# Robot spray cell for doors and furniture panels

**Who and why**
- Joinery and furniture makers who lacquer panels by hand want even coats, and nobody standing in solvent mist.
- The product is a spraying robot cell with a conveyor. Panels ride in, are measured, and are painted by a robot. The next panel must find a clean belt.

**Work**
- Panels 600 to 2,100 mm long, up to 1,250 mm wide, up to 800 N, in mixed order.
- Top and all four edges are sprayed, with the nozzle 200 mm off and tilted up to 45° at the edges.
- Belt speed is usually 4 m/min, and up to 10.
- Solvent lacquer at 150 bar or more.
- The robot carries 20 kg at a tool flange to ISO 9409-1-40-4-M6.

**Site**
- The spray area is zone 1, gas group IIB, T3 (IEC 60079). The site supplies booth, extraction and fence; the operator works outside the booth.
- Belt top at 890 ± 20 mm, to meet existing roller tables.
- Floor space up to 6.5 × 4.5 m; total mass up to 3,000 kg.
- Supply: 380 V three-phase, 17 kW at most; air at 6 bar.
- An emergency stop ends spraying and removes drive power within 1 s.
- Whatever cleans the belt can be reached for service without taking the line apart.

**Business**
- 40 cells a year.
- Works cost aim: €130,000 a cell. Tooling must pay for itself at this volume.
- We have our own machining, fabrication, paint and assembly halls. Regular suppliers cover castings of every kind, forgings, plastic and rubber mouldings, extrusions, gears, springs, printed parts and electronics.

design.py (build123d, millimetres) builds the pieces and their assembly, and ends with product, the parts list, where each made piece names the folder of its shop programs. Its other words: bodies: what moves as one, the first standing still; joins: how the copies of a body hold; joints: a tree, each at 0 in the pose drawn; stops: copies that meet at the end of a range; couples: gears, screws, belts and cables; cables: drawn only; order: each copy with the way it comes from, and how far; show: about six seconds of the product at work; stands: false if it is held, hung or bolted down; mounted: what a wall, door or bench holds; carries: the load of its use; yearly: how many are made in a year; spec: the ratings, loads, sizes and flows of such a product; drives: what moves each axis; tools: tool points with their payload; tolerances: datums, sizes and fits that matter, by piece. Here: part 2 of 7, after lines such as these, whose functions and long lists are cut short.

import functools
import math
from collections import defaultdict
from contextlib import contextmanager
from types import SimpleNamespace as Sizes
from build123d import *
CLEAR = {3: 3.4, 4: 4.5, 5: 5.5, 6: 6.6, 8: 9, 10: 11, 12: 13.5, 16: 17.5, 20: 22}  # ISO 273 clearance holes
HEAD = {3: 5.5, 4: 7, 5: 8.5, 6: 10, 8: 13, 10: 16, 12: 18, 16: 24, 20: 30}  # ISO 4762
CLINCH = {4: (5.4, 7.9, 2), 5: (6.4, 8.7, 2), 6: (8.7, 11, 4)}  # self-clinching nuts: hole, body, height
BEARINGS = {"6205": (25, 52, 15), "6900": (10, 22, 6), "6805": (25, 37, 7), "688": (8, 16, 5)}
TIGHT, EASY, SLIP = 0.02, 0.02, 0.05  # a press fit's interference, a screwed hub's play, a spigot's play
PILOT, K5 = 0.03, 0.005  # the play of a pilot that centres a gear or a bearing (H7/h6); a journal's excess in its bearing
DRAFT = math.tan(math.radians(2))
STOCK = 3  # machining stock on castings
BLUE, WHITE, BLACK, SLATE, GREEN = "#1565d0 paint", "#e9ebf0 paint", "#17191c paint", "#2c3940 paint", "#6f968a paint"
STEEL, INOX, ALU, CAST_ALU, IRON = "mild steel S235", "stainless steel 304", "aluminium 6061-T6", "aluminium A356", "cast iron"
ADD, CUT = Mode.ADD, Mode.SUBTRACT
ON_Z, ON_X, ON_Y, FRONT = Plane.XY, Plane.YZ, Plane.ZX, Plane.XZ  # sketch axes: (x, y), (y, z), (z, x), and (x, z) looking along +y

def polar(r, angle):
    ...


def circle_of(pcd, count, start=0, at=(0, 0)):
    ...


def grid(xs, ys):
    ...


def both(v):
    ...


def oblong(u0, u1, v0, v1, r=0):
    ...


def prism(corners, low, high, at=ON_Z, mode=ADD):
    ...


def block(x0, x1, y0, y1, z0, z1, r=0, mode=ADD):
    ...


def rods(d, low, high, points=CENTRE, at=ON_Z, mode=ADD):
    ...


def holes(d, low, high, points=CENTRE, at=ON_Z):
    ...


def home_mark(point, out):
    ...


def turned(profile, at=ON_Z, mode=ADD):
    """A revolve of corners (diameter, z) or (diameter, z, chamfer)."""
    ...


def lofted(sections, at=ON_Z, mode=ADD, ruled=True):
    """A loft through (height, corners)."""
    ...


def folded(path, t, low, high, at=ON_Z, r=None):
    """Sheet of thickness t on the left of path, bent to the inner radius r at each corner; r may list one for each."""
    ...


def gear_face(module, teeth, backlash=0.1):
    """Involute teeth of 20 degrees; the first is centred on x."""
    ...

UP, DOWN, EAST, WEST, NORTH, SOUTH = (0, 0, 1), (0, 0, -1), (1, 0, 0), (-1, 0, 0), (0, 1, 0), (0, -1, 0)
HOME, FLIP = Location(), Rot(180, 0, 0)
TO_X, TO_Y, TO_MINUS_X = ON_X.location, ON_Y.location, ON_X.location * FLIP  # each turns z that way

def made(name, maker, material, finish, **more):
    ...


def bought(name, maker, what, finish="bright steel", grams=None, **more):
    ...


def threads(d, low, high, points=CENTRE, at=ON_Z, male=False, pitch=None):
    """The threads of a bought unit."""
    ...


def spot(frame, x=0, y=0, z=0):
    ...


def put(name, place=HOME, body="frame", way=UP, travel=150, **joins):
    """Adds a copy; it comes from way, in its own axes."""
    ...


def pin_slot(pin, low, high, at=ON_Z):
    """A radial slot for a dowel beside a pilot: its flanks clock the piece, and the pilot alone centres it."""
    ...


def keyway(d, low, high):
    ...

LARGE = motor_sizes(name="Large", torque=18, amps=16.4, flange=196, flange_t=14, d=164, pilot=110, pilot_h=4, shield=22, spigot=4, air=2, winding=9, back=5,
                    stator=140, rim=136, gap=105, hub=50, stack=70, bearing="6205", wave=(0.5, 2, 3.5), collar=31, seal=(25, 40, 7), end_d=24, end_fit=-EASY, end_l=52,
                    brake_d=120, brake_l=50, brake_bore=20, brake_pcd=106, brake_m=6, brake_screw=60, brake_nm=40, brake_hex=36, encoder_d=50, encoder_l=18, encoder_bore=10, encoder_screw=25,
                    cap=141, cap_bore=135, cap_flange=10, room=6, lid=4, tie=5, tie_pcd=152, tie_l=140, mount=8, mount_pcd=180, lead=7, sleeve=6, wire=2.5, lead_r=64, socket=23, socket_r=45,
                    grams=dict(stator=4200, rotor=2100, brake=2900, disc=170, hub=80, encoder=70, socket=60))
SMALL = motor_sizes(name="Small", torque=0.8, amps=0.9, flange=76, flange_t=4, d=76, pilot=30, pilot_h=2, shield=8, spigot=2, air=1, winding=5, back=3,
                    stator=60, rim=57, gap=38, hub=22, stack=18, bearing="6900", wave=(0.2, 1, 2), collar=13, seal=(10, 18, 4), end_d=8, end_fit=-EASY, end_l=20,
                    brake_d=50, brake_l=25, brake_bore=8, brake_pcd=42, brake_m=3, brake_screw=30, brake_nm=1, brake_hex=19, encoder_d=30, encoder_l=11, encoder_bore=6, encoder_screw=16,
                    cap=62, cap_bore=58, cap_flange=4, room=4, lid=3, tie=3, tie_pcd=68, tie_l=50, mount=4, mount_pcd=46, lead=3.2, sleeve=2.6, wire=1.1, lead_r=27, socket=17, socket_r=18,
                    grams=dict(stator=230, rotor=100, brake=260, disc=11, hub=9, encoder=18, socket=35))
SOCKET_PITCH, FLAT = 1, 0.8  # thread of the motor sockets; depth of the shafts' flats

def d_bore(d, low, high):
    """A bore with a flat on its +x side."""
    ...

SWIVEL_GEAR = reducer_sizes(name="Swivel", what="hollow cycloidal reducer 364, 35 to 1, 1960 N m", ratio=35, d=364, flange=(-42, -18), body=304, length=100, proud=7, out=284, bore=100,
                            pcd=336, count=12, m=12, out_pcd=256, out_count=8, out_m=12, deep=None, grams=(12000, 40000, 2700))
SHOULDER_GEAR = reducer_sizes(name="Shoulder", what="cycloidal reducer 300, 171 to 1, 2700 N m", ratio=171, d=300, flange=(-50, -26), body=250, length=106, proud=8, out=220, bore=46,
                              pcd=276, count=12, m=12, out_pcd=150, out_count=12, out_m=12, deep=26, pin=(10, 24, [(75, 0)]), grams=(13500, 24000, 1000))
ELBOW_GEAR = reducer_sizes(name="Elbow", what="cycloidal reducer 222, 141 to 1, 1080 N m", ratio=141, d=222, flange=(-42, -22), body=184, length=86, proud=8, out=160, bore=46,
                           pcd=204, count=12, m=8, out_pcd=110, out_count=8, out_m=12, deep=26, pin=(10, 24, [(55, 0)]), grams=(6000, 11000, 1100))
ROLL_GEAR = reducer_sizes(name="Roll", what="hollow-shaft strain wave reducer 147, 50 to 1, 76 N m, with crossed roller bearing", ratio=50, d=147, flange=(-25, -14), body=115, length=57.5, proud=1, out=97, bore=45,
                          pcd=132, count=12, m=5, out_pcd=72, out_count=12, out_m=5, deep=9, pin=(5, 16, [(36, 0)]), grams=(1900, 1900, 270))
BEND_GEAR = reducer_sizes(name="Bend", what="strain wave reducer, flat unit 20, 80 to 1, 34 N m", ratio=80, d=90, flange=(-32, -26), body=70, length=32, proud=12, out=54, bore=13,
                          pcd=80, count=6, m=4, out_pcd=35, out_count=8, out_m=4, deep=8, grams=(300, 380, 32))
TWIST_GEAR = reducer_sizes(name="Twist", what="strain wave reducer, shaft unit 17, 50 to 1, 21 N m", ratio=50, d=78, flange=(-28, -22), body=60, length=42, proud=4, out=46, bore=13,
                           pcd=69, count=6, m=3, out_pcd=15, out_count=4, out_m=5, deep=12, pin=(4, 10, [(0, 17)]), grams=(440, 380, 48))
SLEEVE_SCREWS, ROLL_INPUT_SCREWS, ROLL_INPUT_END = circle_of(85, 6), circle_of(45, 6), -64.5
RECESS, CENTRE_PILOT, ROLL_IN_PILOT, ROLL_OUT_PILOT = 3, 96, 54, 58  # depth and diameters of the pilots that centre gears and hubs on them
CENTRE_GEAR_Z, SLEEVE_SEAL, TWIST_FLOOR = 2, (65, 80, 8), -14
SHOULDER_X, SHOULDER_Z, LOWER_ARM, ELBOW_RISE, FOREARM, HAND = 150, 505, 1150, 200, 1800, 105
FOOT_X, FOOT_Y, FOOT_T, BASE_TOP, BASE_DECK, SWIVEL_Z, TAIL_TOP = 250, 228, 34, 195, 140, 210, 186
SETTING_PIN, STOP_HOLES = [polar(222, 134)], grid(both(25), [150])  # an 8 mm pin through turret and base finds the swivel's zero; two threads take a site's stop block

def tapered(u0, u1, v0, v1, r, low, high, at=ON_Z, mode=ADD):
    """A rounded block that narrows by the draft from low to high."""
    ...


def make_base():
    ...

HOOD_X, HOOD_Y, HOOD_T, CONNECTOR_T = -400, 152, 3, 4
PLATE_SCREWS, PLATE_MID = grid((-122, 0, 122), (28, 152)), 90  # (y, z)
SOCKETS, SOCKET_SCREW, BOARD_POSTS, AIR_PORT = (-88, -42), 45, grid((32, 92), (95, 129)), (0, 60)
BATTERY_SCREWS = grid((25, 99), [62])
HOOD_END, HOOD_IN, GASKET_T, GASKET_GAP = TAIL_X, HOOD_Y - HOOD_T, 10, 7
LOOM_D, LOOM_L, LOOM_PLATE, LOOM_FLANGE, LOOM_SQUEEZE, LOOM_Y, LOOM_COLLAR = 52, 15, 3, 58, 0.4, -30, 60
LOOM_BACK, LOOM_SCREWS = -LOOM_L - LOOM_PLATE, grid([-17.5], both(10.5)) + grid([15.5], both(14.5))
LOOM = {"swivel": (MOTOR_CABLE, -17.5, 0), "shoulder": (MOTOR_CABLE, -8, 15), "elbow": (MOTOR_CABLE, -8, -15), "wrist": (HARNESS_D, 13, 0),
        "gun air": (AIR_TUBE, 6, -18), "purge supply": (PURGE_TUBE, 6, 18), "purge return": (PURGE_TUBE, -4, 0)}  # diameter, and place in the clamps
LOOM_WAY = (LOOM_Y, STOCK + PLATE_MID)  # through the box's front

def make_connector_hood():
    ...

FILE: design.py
def make_connector_tray():
    """The box's back and floor"""
    with BuildPart() as p:
        folded([(HOOD_X, TAIL_TOP), (HOOD_X, 0), (HOOD_END, 0)], HOOD_T, -HOOD_IN, HOOD_IN, FRONT)
        for s in both(1):  # room for the hood's bends
            prism([(s * HOOD_IN, TAIL_TOP - 2), (s * HOOD_IN, TAIL_TOP), (s * (HOOD_IN - 2), TAIL_TOP)], HOOD_X, HOOD_X + HOOD_T, ON_X, CUT)
        prism(oblong(-110, 110, 38, 142, 6), HOOD_X, HOOD_X + HOOD_T, ON_X, CUT)
        holes(CLINCH[5][0], HOOD_X, HOOD_X + HOOD_T, PLATE_SCREWS, ON_X)
    return p.part


def make_connector_front():
    """It leans with the base's tail, and carries the gasket"""
    low, top = STOCK + HOOD_T - 0.2, STOCK + TAIL_TOP - 0.3
    with BuildPart() as p:
        prism([(-HOOD_IN, low), (HOOD_IN, low), (HOOD_IN, top - 2), (HOOD_IN - 2, top), (2 - HOOD_IN, top), (-HOOD_IN, top - 2)], 0, HOOD_T)
        holes(LOOM_D + 1, 0, HOOD_T, [LOOM_WAY])
    return p.part


def make_connector_collar():
    """The seat of the clamp that seals the box"""
    with BuildPart() as p:
        rods(LOOM_COLLAR, -LOOM_L, 0)
        holes(LOOM_D, -LOOM_L, 0)
    return p.part


def loom_holes(play):
    for d, u, v in LOOM.values():
        holes(d + play, LOOM_BACK, LOOM_PLATE, [(u, v)])


def make_harness_clamp():
    """Four screws draw its two plates together; the front one bears on the bore's mouth at z = 0. Plates and screws are drawn as one, without their splits"""
    with BuildPart() as p:
        rods(LOOM_FLANGE, 0, LOOM_PLATE)
        turned([(0, LOOM_BACK), (LOOM_D - 1, LOOM_BACK, 0.5), (LOOM_D - 1, -LOOM_L), (0, -LOOM_L)])
        rods(4, -LOOM_L, 0, LOOM_SCREWS)
        rods(HEAD[4], LOOM_PLATE, LOOM_PLATE + 4, LOOM_SCREWS)
        for point in LOOM_SCREWS:
            prism(circle_of(3.5, 6, at=point), LOOM_PLATE + 2, LOOM_PLATE + 4, mode=CUT)
        loom_holes(1)
    return p.part


def make_clamp_rubber():
    """It goes in slack; the plates then squeeze it a tenth shorter, so that it swells against the bore and round each cable. Drawn as fitted, a little into the bore."""
    with BuildPart() as p:
        turned([(0, -LOOM_L), (LOOM_D + LOOM_SQUEEZE, -LOOM_L, 0.7), (LOOM_D + LOOM_SQUEEZE, 0), (0, 0)])
        holes(4, -LOOM_L, 0, LOOM_SCREWS)
        loom_holes(0)
    return p.part


UNION_THREAD, VENT_D, VENT_L, VENT_THREAD = 14, 56, 70, 10


def make_purge_vent():
    """Its valve, spark arrestor and sensors aren't drawn"""
    with BuildPart() as p:
        prism(circle_of(37, 6), 0, 9)
        turned([(0, -VENT_THREAD), (25, -VENT_THREAD, 0.6), (25, 9), (VENT_D, 9, 2), (VENT_D, VENT_L, 2), (0, VENT_L)])
        holes(16, -VENT_THREAD, 40)
        holes(14, 0, VENT_D / 2, [(30, 0)], ON_Y)  # the outlet
    return p.part


def make_connector_gasket():
    """Drawn free."""
    low = STOCK + HOOD_T
    with BuildPart() as p:
        prism([(-131, low), (-119, low), (-119, 166, 8), (119, 166, 8), (119, low), (131, low), (131, 178, 20), (-131, 178, 20)], 0, GASKET_T)
    return p.part


def make_connector_plate():
    low, high = HOOD_X - CONNECTOR_T, HOOD_X
    with BuildPart() as p:
        prism(oblong(-134, 134, 16, 164, 6), low, high, ON_X)
        for y in SOCKETS:
            prism(oblong(y - 13, y + 13, PLATE_MID - 35, PLATE_MID + 35, 3), low, high, ON_X, CUT)
        holes(CLEAR[5], low, high, PLATE_SCREWS, ON_X)
        holes(4, low, high, grid(SOCKETS, (PLATE_MID - SOCKET_SCREW, PLATE_MID + SOCKET_SCREW)) + BATTERY_SCREWS, ON_X)
        holes(3, low, high, BOARD_POSTS, ON_X)
        holes(16.4, low, high, [AIR_PORT], ON_X)
    return p.part


def make_base_socket():
    with BuildPart() as p:
        block(-20, 20, -52, 52, 0, 5, 8)
        block(-17, 17, -38, 38, 5, 28, 5)
        block(-12.5, 12.5, -34, 34, -22, 0, 3)
        prism([(-12, -33), (12, -33), (12, 27), (6, 33), (-12, 33)], 12, 28, mode=CUT)  # keyed by one corner
        holes(CLEAR[4], 0, 5, grid([0], both(SOCKET_SCREW)))
    return p.part


PLUG_L = 85


def make_base_plug():
    """Its latch isn't drawn"""
    with BuildPart() as p:
        prism([(-11.9, -32.9), (11.9, -32.9), (11.9, 26.9), (5.9, 32.9), (-11.9, 32.9)], 12, 28)
        lofted([(28, oblong(-17, 17, -38, 38, 5)), (60, oblong(-17, 17, -38, 38, 5)), (PLUG_L - 12, oblong(-16, 16, -22, 22, 5))])
        rods(28, PLUG_L - 12, PLUG_L)
    return p.part


def make_bulkhead(d, bore, under):
    """A gland or coupling that screws into a wall."""
    with BuildPart() as p:
        prism(circle_of(1.45 * d, 6), 0, 0.35 * d)
        turned([(0, -under), (d, -under), (d, 0.35 * d), (1.15 * d, 0.35 * d), (1.15 * d, d, 0.15 * d), (0, d)])
        holes(bore, -under, d)
    return p.part


def make_lock_nut(d):
    with BuildPart() as p:
        prism(circle_of(1.45 * d, 6), 0, 5)
        holes(d, 0, 5)
    return p.part


def bulkhead(name, d, at, wall, body="frame", travel=20):
    """at: on the wall's outer face."""
    bought(f"Lock nut M{d}", lambda: make_lock_nut(d), f"gland lock nut M{d} x 1.5", "nickel", material="brass", threads=threads(d, 0, 5, pitch=1.5))
    put(name, at, body, travel=travel)
    put(f"Lock nut M{d}", at * Pos(0, 0, -wall) * FLIP, body, travel=travel)


BOARD_W, BOARD_H, BOARD_T, BOARD_PLUG, POST_H = 70, 44, 1.6, 22, 10
BOARD_HOLES = grid(both(30), both(17))


def make_battery_board():
    with BuildPart() as p:
        block(-BOARD_W / 2, BOARD_W / 2, -BOARD_H / 2, BOARD_H / 2, 0, BOARD_T)
        holes(3.2, 0, BOARD_T, BOARD_HOLES)
    return p.part


def make_board_post():
    with BuildPart() as p:
        prism(circle_of(6.3, 6), 0, POST_H)
        rods(3, -5, 0)
        holes(3, 3, POST_H)
    return p.part


def make_battery():
    with BuildPart() as p:
        block(-43, 43, -10, 10, 0, 2, 3)
        block(-30, 30, -17, 17, 0, 18, 4)
        holes(CLEAR[4], 0, 2, grid(both(37), [0]))
    return p.part


# ---------------------------------------------------------------- turret
DISC_D, DISC_LOW, DISC_RIM, DECK_Z, GEAR_ROOM = 470, 205, 243, 268, 237
BARREL_D, BARREL_Y, CARRIER_Y, SHOULDER_MOTOR_Y = 332, 120, -130, 5
SWIVEL_MODULE, PINION_TEETH, CENTRE_TEETH, GEAR_W = 2, 27, 108, 20
SWIVEL_MOTOR_X, SLEEVE_D, PINION_ROOM = -SWIVEL_MODULE * (PINION_TEETH + CENTRE_TEETH) / 2, 60, 66
SHOULDER_AXIS = Plane(origin=(SHOULDER_X, 0, SHOULDER_Z), x_dir=UP, z_dir=NORTH)
EYE_AXIS = Plane(origin=(SHOULDER_X, 0, SHOULDER_Z), x_dir=NORTH, z_dir=(math.cos(math.radians(20)), 0, math.sin(math.radians(20))))
EYE_SEAT = BARREL_D / 2  # the eye bolt lifts the turret alone; the whole arm goes in slings
GREASE_PORTS, GREASE_SEAT = grid([-50], both(92)), 250  # inlet and outlet of the gear room
RIM_SCREWS = [Plane(origin=(*polar(DISC_D / 2, a), 222), z_dir=(*polar(1, a), 0)) for a in range(-10, 350, 60)]  # they only blank the threads for a site's dogs
# Shoulder and elbow are greased at the lower arm's hubs; air and old grease leave behind the reducer, by an outlet whose plug is out meanwhile. A tenth of each room stays air
SHOULDER_OUTLET, OUTLET_THREAD, OUTLET_BORE, OUTLET_SUNK = Pos(SHOULDER_X, -8, SHOULDER_Z) * Rot(0, -15, 0) * Pos(0, 0, BARREL_D / 2), 18, 11, 1.5
DISC_FIXINGS = circle_of(400, 4, 45)  # holes that hold the casting on the router's plate, outside the swivel's seal
# The cables loop down between the pedestal's columns, and rise along the swivel's axis from a clamp there to one in the sleeve's top
TWIST_LENGTH, LOOP_R, SLEEVE_TOP = 750, 85, DECK_Z - 4
LOOP_SEAT = SLEEVE_TOP + LOOM_BACK - TWIST_LENGTH - LOOM_PLATE  # of the lower clamp, from the arm's foot


def barrel_outside(d, near, far):
    """The corners of a cast barrel, widest at the parting."""
    return [(0, near), (d + 2 * near * DRAFT, near), (d, 0), (d - 2 * far * DRAFT, far, 4), (0, far)]


@functools.cache
def turret_casting():
    r, face = SHOULDER_GEAR, -BARREL_Y - STOCK
    seat = CARRIER_Y - r.flange[0]
    with BuildPart() as p:
        turned([(0, DISC_LOW - 6), (DISC_D, DISC_LOW - 6), (DISC_D, DISC_RIM, 4), (DISC_D - 140, DISC_RIM + 2), (0, DECK_Z - 2)])
        rods(LARGE.flange + 2, DISC_LOW, DECK_Z + 4, [(SWIVEL_MOTOR_X, 0)])
        for side in both(1):  # draft on the underside and on the motor's pad
            prism([(0, DISC_LOW - 6), (side * 240, DISC_LOW - 1.5), (side * 240, DISC_LOW - 7), (0, DISC_LOW - 7)], -250, 250, ON_X, CUT)
            prism([(0, DECK_Z + 4), (side * 105, DECK_Z + 2), (side * 105, DECK_Z + 5), (0, DECK_Z + 5)], -250, 250, ON_X, CUT)
        neck = lambda k: [(40 + k, 230), (222 - k, 230), (205 - k, 300, 40), (262 - k, 420), (5 + k, 470), (45 + k, 320, 60)]
        for side in both(1):
            lofted([(0, neck(0)), (side * 92, neck(14))], FRONT)
            tapered(74, 182, 276, 326, 18, side * 93, side * 14, FRONT, CUT)
        turned(barrel_outside(BARREL_D, face, BARREL_Y), SHOULDER_AXIS)
        turned([(0, face), (r.d - 4, face), (r.d - 8, seat - STOCK), (r.body - 5, seat - STOCK), (r.body - 10, seat + 60), (LARGE.pilot - 6, seat + 60), (LARGE.pilot - 8, 0),
                (LARGE.pilot - 7, SHOULDER_MOTOR_Y + STOCK), (270, SHOULDER_MOTOR_Y + STOCK), (290, SHOULDER_MOTOR_Y + 14), (300, BARREL_Y), (0, BARREL_Y)], SHOULDER_AXIS, CUT)
    return p.part


def reducer_seat(r, motor_y, at):
    """Counterbore, pilot bore and threads for a cycloidal reducer, and the seat of its motor behind it."""
    seat = CARRIER_Y - r.flange[0]
    holes(r.d + 40, -BARREL_Y - 10, -BARREL_Y, at=at)
    holes(r.d + 2, -BARREL_Y, seat, at=at)
    holes(r.body + PILOT, seat, CARRIER_Y + r.length + 2, at=at)
    holes(r.m, seat, seat + 2.5 * r.m, r.bolts, at)
    holes(LARGE.pilot, seat, motor_y, at=at)
    holes(LARGE.flange + 4, motor_y, motor_y + STOCK + 1, at=at)
    holes(LARGE.mount, motor_y - 21, motor_y, LARGE.mounts, at)


def grease_outlet(at, depth):
    holes(16, -OUTLET_THREAD, 0, at=Plane(at))
    holes(OUTLET_BORE, -depth, 0, at=Plane(at))


def make_turret():
    motor_at = [(SWIVEL_MOTOR_X, 0)]
    with BuildPart() as p:
        add(turret_casting())
        reducer_seat(SHOULDER_GEAR, SHOULDER_MOTOR_Y, SHOULDER_AXIS)
        holes(DISC_D + 10, DISC_LOW - 20, DISC_LOW)
        holes(SWIVEL_GEAR.out + PILOT, DISC_LOW, SWIVEL_Z)
        holes(SWIVEL_MODULE * CENTRE_TEETH + 12, SWIVEL_Z, GEAR_ROOM)
        holes(PINION_ROOM, SWIVEL_Z, DECK_Z, motor_at)  # blind: its floor lies flush with the reducer's face, and is sealed to its rim
        holes(SLEEVE_D, GEAR_ROOM, DECK_Z + 10)
        holes(SWIVEL_GEAR.out_m, SWIVEL_Z, SWIVEL_Z + 28, SWIVEL_GEAR.out_bolts)
        holes(LARGE.flange + 6, DECK_Z, DECK_Z + 10, motor_at)
        holes(LARGE.pilot, DECK_Z - 6, DECK_Z, motor_at)
        holes(LARGE.mount, DECK_Z - 21, DECK_Z, circle_of(LARGE.mount_pcd, 4, 45, *motor_at))
        holes(7, DISC_LOW, DECK_Z, DISC_FIXINGS)
        holes(12, EYE_SEAT - 26, EYE_SEAT, at=EYE_AXIS)
        holes(26, GREASE_SEAT, DECK_Z, GREASE_PORTS)
        holes(16, GEAR_ROOM, GREASE_SEAT, GREASE_PORTS)
        grease_outlet(SHOULDER_OUTLET, (BARREL_D - LARGE.pilot) / 2 + 2)
        holes(8 + EASY, DISC_LOW, DECK_Z, SETTING_PIN)
        for at in RIM_SCREWS:
            holes(12, -22, 0, at=at)
        home_mark((SHOULDER_X + BARREL_D / 2 - 4, 6 - BARREL_Y, SHOULDER_Z), EAST)
    return p.part


def make_swivel_seal():
    """Its lip is drawn 1.4 into the turret's underside, an eighth of its height"""
    with BuildPart() as p:
        turned([(372, BASE_TOP), (390, BASE_TOP), (390, BASE_TOP + 4), (381, BASE_TOP + 4.5), (390, DISC_LOW), (385, DISC_LOW + 1.4), (372, BASE_TOP + 5)])
    return p.part


def make_eye_bolt(d=12):
    with BuildPart() as p:
        rods(d, -1.7 * d, 0)
        turned([(0, 0), (2.5 * d, 0), (2.3 * d, 0.5 * d), (0, 0.7 * d)])
        with Locations(Pos(0, 0, 2.2 * d) * Rot(0, 90, 0)):
            Torus(1.7 * d, 0.45 * d)
    return p.part


def make_cable_sleeve():
    """The gear room's lower seal runs on it."""
    with BuildPart() as p:
        turned([(LOOM_D, 102, 1), (SLEEVE_SEAL[0], 102, 1.5), (SLEEVE_SEAL[0], GEAR_ROOM), (SLEEVE_D - SLIP, GEAR_ROOM), (SLEEVE_D - SLIP, SLEEVE_TOP, 0.6), (LOOM_D, SLEEVE_TOP, 1)])
    return p.part


def make_centre_gear():
    with BuildPart() as p:
        prism(gear_face(SWIVEL_MODULE, CENTRE_TEETH), 0, GEAR_W)
        holes(72, 0, GEAR_W)
        turned([(0, 0), (CENTRE_PILOT + 1, 0), (CENTRE_PILOT, 0.5), (CENTRE_PILOT, RECESS), (0, RECESS)], mode=CUT)
        holes(CLEAR[6], 0, GEAR_W, SLEEVE_SCREWS)
        holes(10.5, GEAR_W - 7, GEAR_W, SLEEVE_SCREWS)
    return p.part


PINION_L, PINION_SCREW = 51, 42  # from the teeth's lower face to the motor shaft's shoulder, and to the set screw


def make_swivel_pinion(bore=LARGE.end_d):
    with BuildPart() as p:
        prism(gear_face(SWIVEL_MODULE, PINION_TEETH), 0, GEAR_W + 2)
        turned([(0, 0), (44, 0), (44, PINION_L, 0.5), (0, PINION_L)])
        holes(bore, 0, PINION_L)
        keyway(LARGE.end_d, 0, PINION_L)
        holes(6, 0, 22, [(PINION_SCREW, 0)], ON_Y)
    return p.part


# ---------------------------------------------------------------- lower arm: z from the shoulder to the elbow; a closed, cored box
RIM_Y, HUB_FACE_Y, ARM_WALL, PAD_Y = -137, -126, 10, -258
ARM_ROWS = [(40, 142, -236), (140, 131, -250), (240, 112, -254), (340, 102, -254), (480, 97, -254), (620, 94, -254), (760, 90, -254), (870, 88, -252), (950, 90, -234), (1030, 97, -211), (1120, 107, -203)]  # z, half width, outer face
HUBS = [Sizes(z=0, d=310, y=-256, recess=214, floor=-160, spot=178, gear=SHOULDER_GEAR), Sizes(z=LOWER_ARM, d=234, y=-218, recess=158, floor=-170, spot=138, gear=ELBOW_GEAR)]
GUIDES, GUIDE_L, GUIDE_W = (205, 785), 160, 130
CORE_HOLES, CORE_D = grid(range(260, 921, 220), [0]), 70  # (z, x) in the inner wall: the core's prints pass here
FLANK_PAD = (440, 480, 570, 640, 104)  # on the front flank: where it rises, its flat, where it ends, and its height
GUIDE_SCREWS = [(z + u, x) for z in GUIDES for u, x in grid(both(55), both(54))]
ARM_FIXINGS = GUIDE_SCREWS[2:]  # these go on through the inner wall, to hold the casting on the router's plate


def hub_axis(hub):
    return Plane(origin=(0, 0, hub.z), x_dir=UP, z_dir=NORTH)


def hub_shape(hub, mode=ADD):
    top = hub.d - 14
    turned([(0, HUB_FACE_Y + STOCK), (hub.d - 2, HUB_FACE_Y + STOCK), (hub.d, RIM_Y), (top, hub.y + 16), (top - 8, hub.y + 6), (top - 24, hub.y), (0, hub.y)], hub_axis(hub), mode)


def arm_section(half, y, wall):
    """The box's outline: drafted flanks with round shoulders."""
    flank = lambda at: half - wall - 0.07 * (RIM_Y - at)
    rim, r = RIM_Y - wall, 0.8 * wall
    return [(flank(rim), rim, r), (-flank(rim), rim, r), (-flank(y), y + wall, 26 - wall), (flank(y), y + wall, 26 - wall)]


@functools.cache
def lower_arm_room():
    """The cored room from hub to hub, with the holes of the core's prints."""
    with BuildPart() as p:
        lofted([(z, arm_section(half, y, ARM_WALL)) for z, half, y in ARM_ROWS], ruled=False)
        for hub in HUBS:
            turned([(0, -120), (hub.d + 6, -120), (hub.d + 6, -270), (0, -270)], hub_axis(hub), CUT)
        for z in GUIDES:  # bosses for the guides' screws
            block(-68, 68, -270, -244.5, z - 72, z + 72, mode=CUT)
        rods(CORE_D, RIM_Y - ARM_WALL - 1, RIM_Y, CORE_HOLES, ON_Y)
    return p.part


@functools.cache
def lower_arm_casting():
    """Without its cored room."""
    z0, z1, z2, z3, top = FLANK_PAD
    pad = lambda k: [(z0, 88), (z1 + k, top - k, 60), (z2 - k, top - k, 60), (z3, 88)]
    with BuildPart() as p:
        lofted([(z, arm_section(half, y, 0)) for z, half, y in ARM_ROWS], ruled=False)
        lofted([(RIM_Y, pad(0)), (RIM_Y - 60, pad(6))], ON_Y)
        for z in GUIDES:
            tapered(z - 72, z + 72, -68, 68, 12, -240, PAD_Y, ON_Y)
        for hub in HUBS:
            hub_shape(hub)
            turned([(0, hub.floor - STOCK), (hub.recess - 22, hub.floor - STOCK), (hub.recess - 10, hub.floor - 10), (hub.recess - 2, hub.y + 4), (hub.recess + 8, hub.y - 1), (hub.recess + 8, -280), (0, -280)], hub_axis(hub), CUT)
    return p.part


def make_lower_arm():
    with BuildPart() as p:
        add(lower_arm_casting())
        add(lower_arm_room(), mode=CUT)
        block(-200, 200, HUB_FACE_Y, -100, -200, 1400, mode=CUT)
        for hub in HUBS:
            holes(hub.gear.out + PILOT, CARRIER_Y, HUB_FACE_Y, at=hub_axis(hub))
            holes(hub.spot, hub.floor - 6, hub.floor, at=hub_axis(hub))
            holes(CLEAR[hub.gear.out_m], hub.floor, CARRIER_Y, hub.gear.out_bolts, hub_axis(hub))
            pin_slot(hub.gear.pin, CARRIER_Y - hub.gear.slot_deep, CARRIER_Y, hub_axis(hub))
            holes(16, hub.floor, CARRIER_Y, at=hub_axis(hub))  # grease port
            home_mark((hub.d / 2 - 0.5, HUB_FACE_Y - 5, hub.z), EAST)
        holes(6, PAD_Y, PAD_Y + 18, GUIDE_SCREWS, ON_Y)
        holes(7, RIM_Y - ARM_WALL - 1, RIM_Y, ARM_FIXINGS, ON_Y)
    return p.part


def make_core_plug():
    """Its ribs aren't drawn"""
    with BuildPart() as p:
        turned([(CORE_D - 5, -ARM_WALL), (CORE_D + 0.8, -ARM_WALL, 1), (CORE_D + 0.8, 0), (CORE_D + 8, 0), (CORE_D + 8, 2.5, 1), (0, 2.5), (0, 0), (CORE_D - 5, 0)])
    return p.part


def make_grease_plug():
    with BuildPart() as p:
        turned([(0, -12), (16, -12, 0.8), (16, 0), (22, 0), (22, 5, 1), (0, 5)])
        prism(circle_of(9.2, 6), -2, 5, mode=CUT)
    return p.part


def make_outlet_plug():
    """Its thread's taper isn't drawn"""
    with BuildPart() as p:
        turned([(0, -10), (16, -10, 0.8), (16, 0, 0.5), (0, 0)])
        prism(circle_of(9.2, 6), -5, 0, mode=CUT)
    return p.part


def make_cable_guide():
    """A hat section over the harness; x runs along the arm."""
    with BuildPart() as p:
        folded([(-GUIDE_W / 2, 0), (-38, 0), (-38, 32), (38, 32), (38, 0), (GUIDE_W / 2, 0)], 2, -GUIDE_L / 2, GUIDE_L / 2, ON_X)
        holes(CLEAR[6], 0, 2, grid(both(55), both(54)))
        holes(CLEAR[5], 32, 34)
    return p.part


HOSE_D, CLAMP_RISE = 34, 22


def make_hose_clamp():
    """A rubber-lined P-clip; the hose runs along x, beside the screw."""
    with BuildPart() as p:
        block(-10, 10, -9, 30, 0, 2, 1)
        rods(HOSE_D + 10, -10, 10, [(30, CLAMP_RISE)], ON_X)
        holes(HOSE_D + 2, -10, 10, [(30, CLAMP_RISE)], ON_X)
        holes(CLEAR[5], 0, 2)
    return p.part


# ---------------------------------------------------------------- elbow: origin on the elbow axis
BOX_BACK, BOX_FRONT, BOX_Y, BOX_TOP, BOX_SILL, ELBOW_D, ELBOW_MOTOR_Y = -135, 60, 98, 284, 112, 244, 15
BOX_SCREWS, ROOM_Y, ROOM_Z, ROOM_R = grid(both(82), both(64)), 90, 70, 50  # about the roll axis
BOX_PINS = [(66, 72), (-66, -72)]
ROLL_AXIS = Plane(origin=(0, 0, ELBOW_RISE), x_dir=NORTH, z_dir=EAST)
ELBOW_OUTLET = Pos(-ELBOW_D / 2, -26, 0) * TO_MINUS_X


def elbow_room(low, high, mode=ADD):
    prism(oblong(-ROOM_Y, ROOM_Y, -ROOM_Z, ROOM_Z, ROOM_R), low, high, ROLL_AXIS, mode)
    prism([(BOX_BACK + 24, 272, 14), (BOX_BACK + 24, 128), (BOX_BACK + 8, 108, 8), (BOX_BACK + 12, 84, 8), (-104, 62, 8), (-70, 104, 30), (-20, 124, 40), (BOX_FRONT - 30, 124, 14), (BOX_FRONT - 30, 272, 14)], -BOX_Y + 10, BOX_Y - 10, FRONT, mode)

@functools.cache
def elbow_casting():
    """Without its cored room."""
    r, face = ELBOW_GEAR, -BARREL_Y - STOCK
    seat = CARRIER_Y - r.flange[0]
    side_view = lambda k: [(BOX_BACK - STOCK - 3 + k, BOX_TOP - k, 5), (BOX_BACK - STOCK - 3 + k, 100, 30), (-100 + k, 20), (BOX_FRONT + STOCK + 3 - k, 20), (BOX_FRONT + STOCK + 3 - k, BOX_TOP - k, 5)]
    with BuildPart() as p:
        for side in both(1):
            lofted([(0, side_view(0)), (side * BOX_Y, side_view(3))], FRONT)
        turned(barrel_outside(ELBOW_D, face, 80), ON_Y)
        turned([(0, face), (r.d - 4, face), (r.d - 7, seat - STOCK), (r.body - 5, seat - STOCK), (r.body - 13, -10), (LARGE.pilot - 6, -10), (LARGE.pilot - 8, 0),
                (LARGE.pilot - 6, ELBOW_MOTOR_Y + STOCK), (LARGE.flange + 10, ELBOW_MOTOR_Y + STOCK), (LARGE.flange + 18, BOX_Y + 1), (0, BOX_Y + 1)], ON_Y, CUT)
    return p.part


def make_elbow():
    with BuildPart() as p:
        add(elbow_casting())
        elbow_room(-160, 80, CUT)
        reducer_seat(ELBOW_GEAR, ELBOW_MOTOR_Y, ON_Y)
        grease_outlet(ELBOW_OUTLET, 40)
        block(BOX_FRONT, 80, -110, 110, BOX_SILL, 300, mode=CUT)
        block(-160, BOX_BACK, -110, 110, BOX_SILL, 300, mode=CUT)
        holes(10, BOX_FRONT - 26, BOX_FRONT, BOX_SCREWS, ROLL_AXIS)
        holes(8 - TIGHT, BOX_FRONT - 13, BOX_FRONT, BOX_PINS, ROLL_AXIS)
        holes(6, BOX_BACK, BOX_BACK + 18, BOX_SCREWS, ROLL_AXIS)
        home_mark((ELBOW_D / 2 - 4, 6 - BARREL_Y, 0), EAST)
    return p.part


GLAND_AT, GLAND_D = (40, 44), 32
COVER_UNIONS = [(-15, 44), (50, -35)]  # purge air on its way to the wrist, and out of the elbow


def make_elbow_cover():
    with BuildPart() as p:
        block(-BOX_Y + 2, BOX_Y - 2, -80, 80, 0, 3, 8)
        holes(CLEAR[6], 0, 3, BOX_SCREWS)
        holes(GLAND_D + 0.4, 0, 3, [GLAND_AT])
        holes(16.4, 0, 3, COVER_UNIONS)
    return p.part


# ---------------------------------------------------------------- roll drive and forearm: z along the forearm, from the elbow
ROLL_MODULE, ROLL_PINION_TEETH, ROLL_TEETH, ROLL_W = 1.25, 30, 50, 9
ROLL_MOTOR = ROLL_MODULE * (ROLL_PINION_TEETH + ROLL_TEETH) / 2
PLATE_T, PLATE_FLOOR, ROLL_D, ROLL_SEAT, CAP_END, HUB_END, ROOT_END, TUBE_END, JOINT = 20, 6, 160, 200, 337, 370, 490, 1230, 1264
ROLL_BACK, ROLL_OUT, ROLL_GEAR_Z = BOX_FRONT + PLATE_T, ROLL_SEAT - ROLL_GEAR.flange[0], BOX_FRONT + PLATE_FLOOR + 1
HOUSING_SCREWS, ROOT_SCREWS, JOINT_SCREWS = [polar(68, s * a) for s in both(1) for a in (45, 90, 135)], circle_of(136, 6, 30), circle_of(118, 6)
HOUSING_PIN, ROOT_PIN, JOINT_PINS, HOUSING_PILOT, HOUSING_HEADS = [(-68, 0)], [(68, 0)], circle_of(118, 2, 90), 125, 9
FLAT_END, HOSE_STAY, STAY_T = 192, (235, -135), 5
ADAPTER_T, ADAPTER_SCREWS, ROLL_PINION_SCREW = 3, grid(both(30), both(33)), 11
TUBE_D, TUBE_WALL, JOINT_D, HUB_FLOOR, HUB_GRIP = 100, 10, 134, 350, 53
# Root and flange are butt-welded to the tube through its whole wall; a spigot on each centres the tube and backs the weld
# The beads fill the bevels flush, and aren't drawn
FOREARM_BORE, SPIGOT_D, SPIGOT_L, WELD_LAND = 72, TUBE_D - 2 * TUBE_WALL - 0.4, 10, TUBE_D - 2 * TUBE_WALL + 4
# A needle bearing, 90 beyond the reducer's own, takes the forearm's tilting moment with it as a couple; retaining compound holds both rings
NEEDLE, NEEDLE_Z, ROLL_SEAL, ROLL_SEAL_Z = (90, 120, 26), 292, (100, 120, 12), 334
# The wrist's cables pass the reducer's fast shaft in a tube that turns with the forearm
WAY_TUBE, WAY_WALL, WAY_END, WAY_SEAL = 25, 2, ROLL_OUT + 37, (25, 35, 5)
VALVE_SCREWS, BRACKET_SCREWS, ROLL_FLAT = grid(both(14), [166]), grid([0], (110, 170)), 77  # on flats on top of the housing and on its near side
HOUSING_DOWEL = Sizes(pin=(6, 20, HOUSING_PIN), slot_deep=12)
PIN_POSITION = 0.03  # the zone of the two dowels' holes between elbow and roll plate, each pair reamed in one set-up
CLOSE_PINS = {"Roll plate": [[u, v, PLATE_T / 2] for u, v in BOX_PINS], "Elbow": [spot(ROLL_AXIS.location, u, v, BOX_FRONT - RECESS) for u, v in BOX_PINS]}


def roll_plate_blank():
    with BuildPart() as p:
        block(-BOX_Y + 2, BOX_Y - 2, -80, 80, 0, PLATE_T, 8)
    return p.part


def make_roll_plate():
    """The gears run in its pocket."""
    seat = PLATE_FLOOR - WAY_SEAL[2]
    with BuildPart() as p:
        add(roll_plate_blank())
        holes(HOUSING_PILOT, PLATE_T - RECESS - 0.5, PLATE_T)
        holes(70, PLATE_FLOOR, PLATE_T)
        holes(46, PLATE_FLOOR, PLATE_T, [(ROLL_MOTOR, 0)])
        holes(42, 0, PLATE_T, [(ROLL_MOTOR, 0)])  # the pinion passes
        holes(WAY_SEAL[1], seat, PLATE_T)
        holes(WAY_SEAL[1] - 5, 0, seat)
        holes(CLEAR[10], 0, PLATE_T, BOX_SCREWS)
        holes(8 + EASY, 0, PLATE_T, BOX_PINS)
        holes(CLEAR[8], 0, PLATE_T, HOUSING_SCREWS)
        holes(14, 0, HOUSING_HEADS, HOUSING_SCREWS)
        holes(6 - TIGHT, 0, PLATE_T, HOUSING_PIN)
        holes(4, 0, 11, [(ROLL_MOTOR + u, v) for u, v in ADAPTER_SCREWS])
    return p.part


def make_roll_adapter():
    """The roll motor comes out on it, through the elbow's cover; the play in its holes sets the backlash."""
    with BuildPart() as p:
        block(-36, 36, -39.5, 39.5, 0, ADAPTER_T, 6)
        holes(SMALL.pilot + 0.2, 0, ADAPTER_T)
        holes(5, 0, ADAPTER_T, ADAPTER_SCREWS)
        with Locations(*[(u, v, ADAPTER_T) for u, v in SMALL.mounts]):
            CounterSinkHole(CLEAR[4] / 2, 4.5, ADAPTER_T, 90)
    return p.part


def make_roll_housing():
    bore, spigot, back = ROLL_GEAR.body + PILOT, HOUSING_PILOT - PILOT, ROLL_BACK - RECESS
    with BuildPart() as p:
        turned([(bore, back, 0.5), (spigot, back, 0.5), (spigot, ROLL_BACK), (ROLL_D, ROLL_BACK, 1), (ROLL_D, ROLL_SEAT, 1.5), (bore, ROLL_SEAT, 0.5)])
        holes(8, ROLL_BACK, ROLL_BACK + 24, HOUSING_SCREWS)
        pin_slot(HOUSING_DOWEL.pin, ROLL_BACK, ROLL_BACK + HOUSING_DOWEL.slot_deep)
        holes(ROLL_GEAR.m, ROLL_SEAT - 14, ROLL_SEAT, ROLL_GEAR.bolts)
        block(-30, 30, ROLL_FLAT, 90, ROLL_BACK, FLAT_END, mode=CUT)
        block(-90, -ROLL_FLAT, -30, 30, ROLL_BACK, FLAT_END, mode=CUT)
        holes(6, ROLL_FLAT - 14, ROLL_FLAT, [(z, x) for x, z in VALVE_SCREWS], ON_Y)
        holes(6, -ROLL_FLAT, 14 - ROLL_FLAT, BRACKET_SCREWS, ON_X)
    return p.part


def make_roll_pinion():
    with BuildPart() as p:
        prism(gear_face(ROLL_MODULE, ROLL_PINION_TEETH), 0, ROLL_W - 1)
        turned([(0, 0), (20, 0), (20, 14, 0.5), (0, 14)])
        holes(SMALL.end_d, 0, 14)
        holes(3, 0, 10, [(0, ROLL_PINION_SCREW)], ON_X)
    return p.part


ROLL_GEAR_FLOOR = ROLL_OUT + ROLL_INPUT_END - ROLL_GEAR_Z
ROLL_GEAR_L = ROLL_GEAR_FLOOR + RECESS


def make_roll_gear():
    with BuildPart() as p:
        prism(gear_face(ROLL_MODULE, ROLL_TEETH), 0, ROLL_W)
        turned([(0, 0), (59, 0), (59, ROLL_GEAR_L, 0.5), (ROLL_IN_PILOT, ROLL_GEAR_L, 0.4), (ROLL_IN_PILOT, ROLL_GEAR_FLOOR), (0, ROLL_GEAR_FLOOR)])
        holes(34, 0, ROLL_GEAR_L)
        holes(CLEAR[4], 0, ROLL_GEAR_FLOOR, ROLL_INPUT_SCREWS)
        holes(7.5, 0, ROLL_GEAR_FLOOR - 44.5, ROLL_INPUT_SCREWS)
    return p.part


CAP_GRIP = ROLL_SEAT + 130


def make_roll_cap():
    """It centres on the reducer's flange; one bore holds the needle bearing and the seal."""
    flange, pilot, seat, room = ROLL_OUT + ROLL_GEAR.flange[1], ROLL_GEAR.d + PILOT, NEEDLE[1] + EASY, ROLL_GEAR.body + 1
    with BuildPart() as p:
        turned([(pilot, ROLL_SEAT + 0.3, 0.5), (ROLL_D, ROLL_SEAT + 0.3, 1.5), (ROLL_D, CAP_END, 2), (seat, CAP_END, 0.6), (seat, NEEDLE_Z), (room, NEEDLE_Z), (room, flange), (pilot, flange)])
        holes(CLEAR[5], flange, CAP_END, ROLL_GEAR.bolts)
        holes(9, CAP_GRIP, CAP_END, ROLL_GEAR.bolts)
        home_mark((0, ROLL_D / 2, CAP_END - 6), NORTH)
    return p.part


def roll_hub_blank():
    spigot, journal, shoulder = ROLL_OUT_PILOT - PILOT, NEEDLE[0] - EASY, NEEDLE_Z + NEEDLE[2]
    with BuildPart() as p:
        turned([(0, ROLL_OUT - RECESS), (spigot, ROLL_OUT - RECESS, 0.5), (spigot, ROLL_OUT), (NEEDLE[0] - 1, ROLL_OUT, 1), (NEEDLE[0] - 1, NEEDLE_Z - 4), (journal, NEEDLE_Z - 1), (journal, shoulder),
                (ROLL_SEAL[0], shoulder, 1), (ROLL_SEAL[0], CAP_END + 2), (ROLL_D, CAP_END + 2, 2), (ROLL_D, HUB_END, 1.5), (110, HUB_END, 0.6), (110, HUB_FLOOR), (40, HUB_FLOOR, 1), (40, WAY_END + 3), (0, WAY_END + 3)])
    return p.part


def make_roll_hub():
    with BuildPart() as p:
        add(roll_hub_blank())
        holes(WAY_TUBE + SLIP, ROLL_OUT - RECESS, WAY_END)
        holes(WAY_TUBE - 2 * WAY_WALL + 1, WAY_END, WAY_END + 3)
        holes(CLEAR[5], ROLL_OUT, HUB_FLOOR, ROLL_GEAR.out_bolts)
        holes(9.5, ROLL_OUT + HUB_GRIP, HUB_FLOOR, ROLL_GEAR.out_bolts)
        pin_slot(ROLL_GEAR.pin, ROLL_OUT, ROLL_OUT + ROLL_GEAR.slot_deep)
        holes(8, HUB_END - 22, HUB_END, ROOT_SCREWS)
        holes(6 - TIGHT, HUB_END - 11, HUB_END, ROOT_PIN)
        home_mark((0, ROLL_D / 2, CAP_END + 8), NORTH)
    return p.part


def make_roll_tube():
    with BuildPart() as p:
        rods(WAY_TUBE, BOX_FRONT + 0.5, WAY_END)
        holes(WAY_TUBE - 2 * WAY_WALL, BOX_FRONT, WAY_END)
    return p.part


ROOT_FLANGE, ROOT_FLUTE = HUB_END + 14, 30


def make_forearm_root():
    """A cone with six flutes for the screws, which leave ribs between them."""
    neck, end = 110, ROOT_END + SPIGOT_L
    with BuildPart() as p:
        turned([(FOREARM_BORE, HUB_END - 4), (110 - SLIP, HUB_END - 4, 0.6), (110 - SLIP, HUB_END), (ROLL_D, HUB_END, 1.5), (ROLL_D, ROOT_FLANGE + 8), (neck, ROOT_END - (neck - WELD_LAND) / 2),
                (WELD_LAND, ROOT_END), (SPIGOT_D, ROOT_END), (SPIGOT_D, end, 1), (FOREARM_BORE, end, 1)])
        holes(ROOT_FLUTE, ROOT_FLANGE, ROOT_END, [polar(71, 30 + 60 * k) for k in range(6)])
        holes(CLEAR[8], HUB_END, ROOT_FLANGE, ROOT_SCREWS)
        holes(6 + EASY, HUB_END, HUB_END + 13, ROOT_PIN)
    return p.part


def make_forearm_tube():
    with BuildPart() as p:
        rods(TUBE_D, ROOT_END, TUBE_END)
        holes(TUBE_D - 2 * TUBE_WALL, ROOT_END, TUBE_END)
    return p.part


def forearm_flange_blank(stock=0):
    """Its face keeps some stock until the forearm is welded."""
    neck, end, face = 107, TUBE_END - SPIGOT_L, JOINT + stock
    with BuildPart() as p:
        turned([(FOREARM_BORE, end, 1), (SPIGOT_D, end, 1), (SPIGOT_D, TUBE_END), (WELD_LAND, TUBE_END), (neck, TUBE_END + (neck - WELD_LAND) / 2), (neck, JOINT - 14),
                (JOINT_D, JOINT - 14, 1.5), (JOINT_D, face, 1 + stock), (FOREARM_BORE, face, 1 + stock)])
    return p.part


def make_forearm_flange():
    with BuildPart() as p:
        add(forearm_flange_blank())
        holes(CLEAR[6], JOINT - 14, JOINT, JOINT_SCREWS)
        holes(6 - TIGHT, JOINT - 14, JOINT, JOINT_PINS)
    return p.part


def make_hose_bracket():
    """It hangs from the roll housing, inside the lower arm's plane; x runs along the forearm."""
    with BuildPart() as p:
        prism([(92, 18, 6), (92, -60, 20), (150, -165, 10), (275, -165, 10), (275, -60, 10), (190, -45, 15), (190, 18, 6)], ROLL_FLAT, ROLL_FLAT + STAY_T, FRONT)
        holes(CLEAR[6], ROLL_FLAT, ROLL_FLAT + STAY_T, [(z, x) for x, z in BRACKET_SCREWS], FRONT)
        holes(CLEAR[5], ROLL_FLAT, ROLL_FLAT + STAY_T, [HOSE_STAY], FRONT)
    return p.part


STRAP_X, LIGHT_HOSE = 1080, 22
STRAP_RISE = (TUBE_D + LIGHT_HOSE) / 2 + 2


def make_hose_strap():
    with BuildPart() as p:
        for d, z in ((TUBE_D, 0), (LIGHT_HOSE + 1, STRAP_RISE)):
            rods(d + 3, STRAP_X - 5, STRAP_X + 5, [(0, z)], ON_X)
        for d, z in ((TUBE_D, 0), (LIGHT_HOSE + 1, STRAP_RISE)):
            holes(d, STRAP_X - 5, STRAP_X + 5, [(0, z)], ON_X)
    return p.part


def make_gun_valve():
    """The trigger's solenoid valve and the atomising air's regulator on one manifold; x runs along the forearm."""
    with BuildPart() as p:
        block(ROLL_BACK + 4, 182, -28, 28, 0, 10, 3)
        block(100, 150, -20, 20, 10, 62, 3)
        rods(40, 62, 92, [(125, 0)])
        rods(36, -34, -20, [(40, 125)], ON_Y)
        rods(14, 150, 176, [(0, 50)], ON_X)
        holes(CLEAR[6], 0, 10, [(z, x) for x, z in VALVE_SCREWS])
    return p.part


def make_valve_coil():
    with BuildPart() as p:
        block(45, 100, -16, 16, 30, 62, 3)
        block(50, 80, -13, 13, 62, 88, 3)
    return p.part


# ---------------------------------------------------------------- wrist: x along the forearm
NECK_D, NECK_BORE, BODY_BACK, WRIST_R, WRIST_Y, FORK_Y, FORK_X = 96, 72, 1400, 54, 58, 46, FOREARM - 108
TWIST_MOTOR_X, BEND_MOTOR_X = FOREARM - 285, FOREARM - 180  # belts of 642 and 432 on pulleys of 24 teeth
ROOM_MID = (TWIST_MOTOR_X + BEND_MOTOR_X) / 2
BRACKET_HOLES, COVER_SCREWS = grid(both(116), both(20)), grid((1480, 1600, 1720), both(46.5))  # (x, z)
COVER_H, COVER_R, COVER_EDGE, BRACKET_T, BELT_Y, PULLEY_R = 24, 52, 10, 3, 72, 24 * 3 / (2 * math.pi)
BEND_AXIS = Plane(origin=(FOREARM, 0, 0), x_dir=UP, z_dir=NORTH)


@functools.cache
def wrist_casting():
    """Without its cored neck and fork."""
    with BuildPart() as p:
        turned([(0, JOINT - STOCK), (JOINT_D, JOINT - STOCK), (JOINT_D, JOINT + 17, 2), (NECK_D + 8, JOINT + 20), (NECK_D, JOINT + 26), (NECK_D, BODY_BACK + 45), (0, BODY_BACK + 45)], ON_X)
        for side in both(1):  # draft on the flange's face
            prism([(JOINT - STOCK, 0), (JOINT - 1.6, side * 70), (JOINT - 5, side * 70), (JOINT - 5, 0)], -70, 70, mode=CUT)
        lofted([(JOINT + 10, oblong(-9, 9, -58, 58, 6)), (BODY_BACK + 50, oblong(-9, 9, -52, 52, 6))], ON_X)  # the spine, top and bottom
        for side in both(1):
            tapered(BODY_BACK, FOREARM + WRIST_R, -WRIST_R, WRIST_R, WRIST_R, 0, side * (WRIST_Y + STOCK), FRONT)
        for side in both(1):
            tapered(ROOM_MID - 108, ROOM_MID + 108, -41.5, 41.5, 24, side * (WRIST_Y + STOCK), 0, FRONT, CUT)
    return p.part


def wrist_cores(past=0, mode=ADD):
    rods(NECK_BORE, JOINT - STOCK - past, ROOM_MID - 80, at=ON_X, mode=mode)
    block(FORK_X, FOREARM + WRIST_R + 25 + past, -FORK_Y, FORK_Y, -WRIST_R - 1 - past, WRIST_R + 1 + past, 12, mode)


def make_wrist_housing():
    with BuildPart() as p:
        add(wrist_casting())
        wrist_cores(mode=CUT)
        block(JOINT - 10, JOINT, -80, 80, -80, 80, mode=CUT)
        holes(6, JOINT, JOINT + 24, JOINT_SCREWS, ON_X)
        holes(6 + EASY, JOINT, JOINT + 13, JOINT_PINS, ON_X)
        home_mark((FOREARM + WRIST_R - 1.7, FORK_Y + 3, 0), EAST)
        for side in both(1):
            prism(oblong(BODY_BACK - 10, FOREARM + 80, -70, 70), side * WRIST_Y, side * (WRIST_Y + 10), FRONT, CUT)
            holes(4, side * (WRIST_Y - 11), side * WRIST_Y, COVER_SCREWS + [(ROOM_MID + x, z) for x, z in BRACKET_HOLES], FRONT)
        holes(BEND_GEAR.body + SLIP, -WRIST_Y, WRIST_Y, at=BEND_AXIS)
        holes(BEND_GEAR.m, -WRIST_Y, WRIST_Y, BEND_GEAR.bolts, BEND_AXIS)
    return p.part


def make_wrist_cover():
    """Origin above the elbow's axis, as the housing's; z points outward."""
    with BuildPart() as p:
        block(BODY_BACK + 6, FOREARM + COVER_R, -COVER_R, COVER_R, 0, COVER_H, COVER_R)
        fillet(p.edges().group_by(Axis.Z)[-1], COVER_EDGE)
        block(ROOM_MID - 130, FOREARM + 30, -39, 39, 0, 10, 12, CUT)
        holes(BEND_GEAR.d + 2, 0, 11, [(FOREARM, 0)])
        block(TWIST_MOTOR_X - 32, FOREARM + 32, -32, 32, 0, COVER_H - 3, 32, CUT)
        holes(CLEAR[4], 0, COVER_H, COVER_SCREWS)
        holes(8, 12, COVER_H, COVER_SCREWS)
    return p.part


def make_motor_bracket():
    """Its slots set the belt's tension; the window clears the other motor's plug."""
    at = BEND_MOTOR_X - ROOM_MID
    with BuildPart() as p:
        block(-125, 125, -36, 36, 0, BRACKET_T, 12)
        holes(SMALL.pilot + 0.2, 0, BRACKET_T, [(at, 0)])
        holes(CLEAR[4], 0, BRACKET_T, circle_of(SMALL.mount_pcd, 4, 45, (at, 0)))
        block(-95, 0, -27, 27, 0, BRACKET_T, 12, CUT)
        for x, y in BRACKET_HOLES:
            block(x - 4.25, x + 4.25, y - 2.25, y + 2.25, 0, BRACKET_T, 2.25, CUT)
    return p.part


def make_pulley():
    """Its teeth aren't drawn"""
    d = 2 * PULLEY_R - 0.8
    with BuildPart() as p:
        turned([(0, -6), (16, -6), (16, -4.5), (27, -4.5), (27, -3.5), (d, -3.5), (d, 3.5), (27, 3.5), (27, 4.5), (0, 4.5)])
        d_bore(8, -6, 4.5)
        holes(3, 0, d, at=ON_X)
    return p.part


HAND_D, HAND_BACK, HAND_FRONT, HAND_FLAT, HAND_BORE, TWIST_OUT, NOSE_END, NOSE_SEAL = 86, -34, 60, 34, 44, 88, 98, (50, 60, 7)
NOSE_COUNTERBORE = 6.5  # DIN 974-1, for M3
TRUNNION_SCREWS, MITRE_MODULE, MITRE_TEETH = circle_of(52, 4, 45), 1.25, 20
TOOL_HOLES, TOOL_PIN, TOOL_D, TOOL_BORE = circle_of(40, 4, 45), [(20, 0)], 50, 25  # ISO 9409-1-40-4-M6
TOOL_FLOOR = TWIST_OUT + 6
BEND_SEAL = (28, 37, 4)  # it shuts the wrist between bearing cap and trunnion
BEND_BEARING_Y = FORK_Y + BEND_SEAL[2] + 0.5


def hand_blank():
    bore = TWIST_GEAR.body + SLIP
    with BuildPart() as p:
        turned([(0, HAND_BACK), (HAND_D - 14, HAND_BACK), (HAND_D, HAND_BACK + 12), (HAND_D, HAND_FRONT, 1), (bore, HAND_FRONT, 0.5), (bore, 44), (36, 44), (36, 10), (0, 10)])
    return p.part


def make_hand():
    """z points to the tool; the bend axis is x."""
    with BuildPart() as p:
        add(hand_blank())
        for side in both(1):
            prism(oblong(-50, 50, HAND_BACK - 1, 36), side * HAND_FLAT, side * 50, ON_X, CUT)
        holes(HAND_BORE, -26, HAND_FLAT, at=ON_X)
        holes(BEND_GEAR.out + SLIP, -HAND_FLAT, 2 - HAND_FLAT, at=ON_X)
        holes(CLEAR[4], -HAND_FLAT, -26, BEND_GEAR.out_bolts, ON_X)
        holes(3, HAND_FLAT - 10, HAND_FLAT, TRUNNION_SCREWS, ON_X)
        holes(3, HAND_FRONT - 10, HAND_FRONT, TWIST_GEAR.bolts)
        home_mark((HAND_D / 2, 0, WRIST_R + 1), EAST)
    return p.part


def make_nose():
    flange, seal_1, room = TWIST_OUT + TWIST_GEAR.flange[1], NOSE_END - 1.5, TWIST_GEAR.body + 0.5
    with BuildPart() as p:
        turned([(TWIST_GEAR.d + 0.2, HAND_FRONT + 0.3, 0.4), (HAND_D, HAND_FRONT + 0.3, 1), (HAND_D, NOSE_END - 14), (HAND_D - 8, NOSE_END), (NOSE_SEAL[1] - 4, NOSE_END), (NOSE_SEAL[1] - 4, seal_1),
                (NOSE_SEAL[1], seal_1), (NOSE_SEAL[1], TWIST_OUT), (room, TWIST_OUT - 1), (room, flange, 0.5), (TWIST_GEAR.d + 0.2, flange)])
        holes(CLEAR[3], flange, NOSE_END, TWIST_GEAR.bolts)
        holes(NOSE_COUNTERBORE, HAND_FRONT + 18, NOSE_END, TWIST_GEAR.bolts)
        home_mark((-35, 0, NOSE_END), UP)
    return p.part


def make_tool_flange():
    """Its rim centres it on the reducer's output; four screws lie sunk in its bore."""
    pilot, back, (pin_d, pin_l, pin_at) = TWIST_GEAR.out + PILOT, TWIST_OUT - RECESS, TWIST_GEAR.pin
    with BuildPart() as p:
        turned([(0, TWIST_OUT), (pilot, TWIST_OUT), (pilot, back, 0.4), (TOOL_D, back, 0.6), (TOOL_D, HAND, 0.6), (TOOL_BORE, HAND, 0.4), (TOOL_BORE, TOOL_FLOOR), (0, TOOL_FLOOR)])
        holes(6, HAND - 15, HAND, TOOL_HOLES)
        holes(6 + EASY, HAND - 8, HAND, TOOL_PIN)
        holes(CLEAR[5], TWIST_OUT, TOOL_FLOOR, TWIST_GEAR.out_bolts)
        holes(pin_d + EASY, TWIST_OUT, TWIST_OUT + pin_l / 2 + 2, pin_at)
        home_mark((-TOOL_D / 2, 0, NOSE_END + 3), WEST)
    return p.part


def make_trunnion():
    """z is the bend axis; it carries the cross shaft, and the hand's second bearing."""
    journal, seat = 25 - EASY, 16 - TIGHT / 2
    with BuildPart() as p:
        turned([(14, 26.5), (HAND_BORE - SLIP, 26.5, 0.5), (HAND_BORE - SLIP, HAND_FLAT), (60, HAND_FLAT), (60, 40, 0.5), (BEND_SEAL[0], 40), (BEND_SEAL[0], BEND_BEARING_Y, 0.5),
                (journal, BEND_BEARING_Y), (journal, WRIST_Y, 0.4), (seat, WRIST_Y, 0.3), (seat, 28), (14, 28)])
        holes(CLEAR[3], HAND_FLAT, 40, TRUNNION_SCREWS)
    return p.part


CROSS_JOURNAL, CROSS_END, MITRE_SCREW = 8.005, 8 - EASY, 21  # k5 in the bearings


def make_cross_shaft():
    d = CROSS_JOURNAL
    with BuildPart() as p:
        turned([(0, 9), (CROSS_END, 9, 0.4), (CROSS_END, 26), (d, 26), (d, 33), (10, 33), (10, 53), (d, 53), (d, 60), (CROSS_END, 60), (CROSS_END, 78, 0.4), (0, 78)])
        block(4 - FLAT, 5, -5, 5, 9, 25, mode=CUT)
        block(4 - FLAT, 5, -5, 5, BELT_Y - 6, 78, mode=CUT)
    return p.part


def make_bearing_cap():
    shoulder = BEND_BEARING_Y + BEARINGS["6805"][2]
    with BuildPart() as p:
        turned([(37 - TIGHT, FORK_Y, 0.5), (BEND_GEAR.body, FORK_Y, 0.6), (BEND_GEAR.body, WRIST_Y), (BEND_GEAR.d, WRIST_Y), (BEND_GEAR.d, WRIST_Y + 6, 0.5), (12, WRIST_Y + 6), (12, WRIST_Y + 2), (33, WRIST_Y + 2), (33, shoulder), (37 - TIGHT, shoulder)])
        holes(CLEAR[4], WRIST_Y, WRIST_Y + 6, BEND_GEAR.bolts)
    return p.part


def make_mitre_gear(phase):
    """The cone's apex is the origin; straight teeth, drawn on the back cone and run in toward the apex."""
    pitch, slant = MITRE_MODULE * MITRE_TEETH / 2, math.sqrt(0.5)
    flank = [(-1.2, 0.93), (0, 0.72), (0.5, 0.54), (0.95, 0.33)]  # height and half thickness, in modules
    heel = [(pitch + h * MITRE_MODULE * slant, pitch - h * MITRE_MODULE * slant, side * w * MITRE_MODULE) for side in both(1) for h, w in flank[::-side]]
    tooth = lambda f: Wire.make_polygon([(f * r, f * w, f * z) for r, z, w in heel])
    root = heel[0]
    with BuildPart() as p:
        turned([(0, 0.68 * root[1] + 0.2), (1.36 * root[0] + 0.4, 0.68 * root[1] - 0.1), (2 * root[0] + 0.4, root[1] - 0.1), (18, root[1] + 2), (18, 25, 0.4), (0, 25)])
        with PolarLocations(0, MITRE_TEETH, phase * 360 / MITRE_TEETH):
            add(Solid.make_loft([tooth(0.7), tooth(1)], True))
        d_bore(8, 0.68 * root[1] + 0.2, 25)
        holes(8, 0, 0.68 * root[1] + 0.2)
        holes(3, 0, 9, [(0, MITRE_SCREW)], ON_X)
    return p.part


STEM_END, STEM_D, GUN_Z, NOZZLE_Z = 290, 18, 318, 365


def make_gun_stem():
    with BuildPart() as p:
        turned([(0, HAND - 4), (TOOL_BORE - SLIP, HAND - 4, 0.5), (TOOL_BORE - SLIP, HAND), (TOOL_D + 4, HAND), (TOOL_D + 4, HAND + 8, 1), (STEM_D + 6, HAND + 8), (STEM_D, HAND + 11), (STEM_D, STEM_END),
                (12 - SLIP, STEM_END), (12 - SLIP, STEM_END + 20, 0.6), (0, STEM_END + 20)])
        holes(CLEAR[6], HAND, HAND + 8, TOOL_HOLES)
        holes(6 - TIGHT, HAND, HAND + 8, TOOL_PIN)
    return p.part


def make_gun():
    """An automatic air-assisted gun with its inlet filter."""
    with BuildPart() as p:
        block(-22, 22, -26, 26, STEM_END, GUN_Z + 24, 5)
        turned([(0, GUN_Z), (40, GUN_Z), (40, GUN_Z + 38, 2), (24, GUN_Z + 38), (12, NOZZLE_Z), (0, NOZZLE_Z)])
        rods(46, -44, -26, [(0, GUN_Z + 6)], ON_X)
        rods(30, -26, -20, [(0, GUN_Z + 6)], ON_X)
        rods(14, -70, -26, [(GUN_Z + 4, 0)], ON_Y)
        block(-16, 16, -100, -62, STEM_END - 6, GUN_Z + 22, 5)
        rods(20, GUN_Z + 22, GUN_Z + 44, [(0, -81)])
        holes(12, STEM_END, STEM_END + 21)
        holes(6, 0, 22, [(0, STEM_END + 10)], ON_X)
    return p.part


made("Base", make_base, IRON, BLUE)
made("Connector hood", make_connector_hood, STEEL, BLUE)
made("Connector tray", make_connector_tray, STEEL, BLUE)
made("Connector front", make_connector_front, STEEL, BLUE)
made("Connector collar", make_connector_collar, STEEL, BLUE)
made("Connector plate", make_connector_plate, STEEL, BLUE)
made("Battery board", make_battery_board, "FR4", "green")
made("Turret", make_turret, IRON, BLUE)
made("Cable sleeve", make_cable_sleeve, ALU, "aluminium")
made("Centre gear", make_centre_gear, "alloy steel 42CrMo4", "bright steel")
made("Swivel pinion", make_swivel_pinion, "alloy steel 42CrMo4", "bright steel")
made("Lower arm", make_lower_arm, CAST_ALU, BLUE)
made("Cable guide", make_cable_guide, STEEL, BLACK)
made("Elbow", make_elbow, CAST_ALU, BLUE)
made("Elbow cover", make_elbow_cover, STEEL, BLUE)
made("Roll plate", make_roll_plate, "structural steel S355", BLUE)
made("Roll adapter", make_roll_adapter, STEEL, "zinc steel")
made("Roll housing", make_roll_housing, ALU, BLUE)
made("Roll pinion", make_roll_pinion, "alloy steel 42CrMo4", "bright steel")
made("Roll gear", make_roll_gear, "alloy steel 42CrMo4", "bright steel")
made("Roll cap", make_roll_cap, ALU, BLUE)
made("Roll hub", make_roll_hub, ALU, BLUE)
made("Roll tube", make_roll_tube, INOX, "stainless steel")
made("Forearm root", make_forearm_root, ALU, BLUE)
made("Forearm tube", make_forearm_tube, ALU, BLUE)
made("Forearm flange", make_forearm_flange, ALU, BLUE)
made("Hose bracket", make_hose_bracket, STEEL, BLACK)
made("Wrist housing", make_wrist_housing, CAST_ALU, BLUE)
made("Wrist cover", make_wrist_cover, ALU, BLUE)
made("Motor bracket", make_motor_bracket, STEEL, "zinc steel")
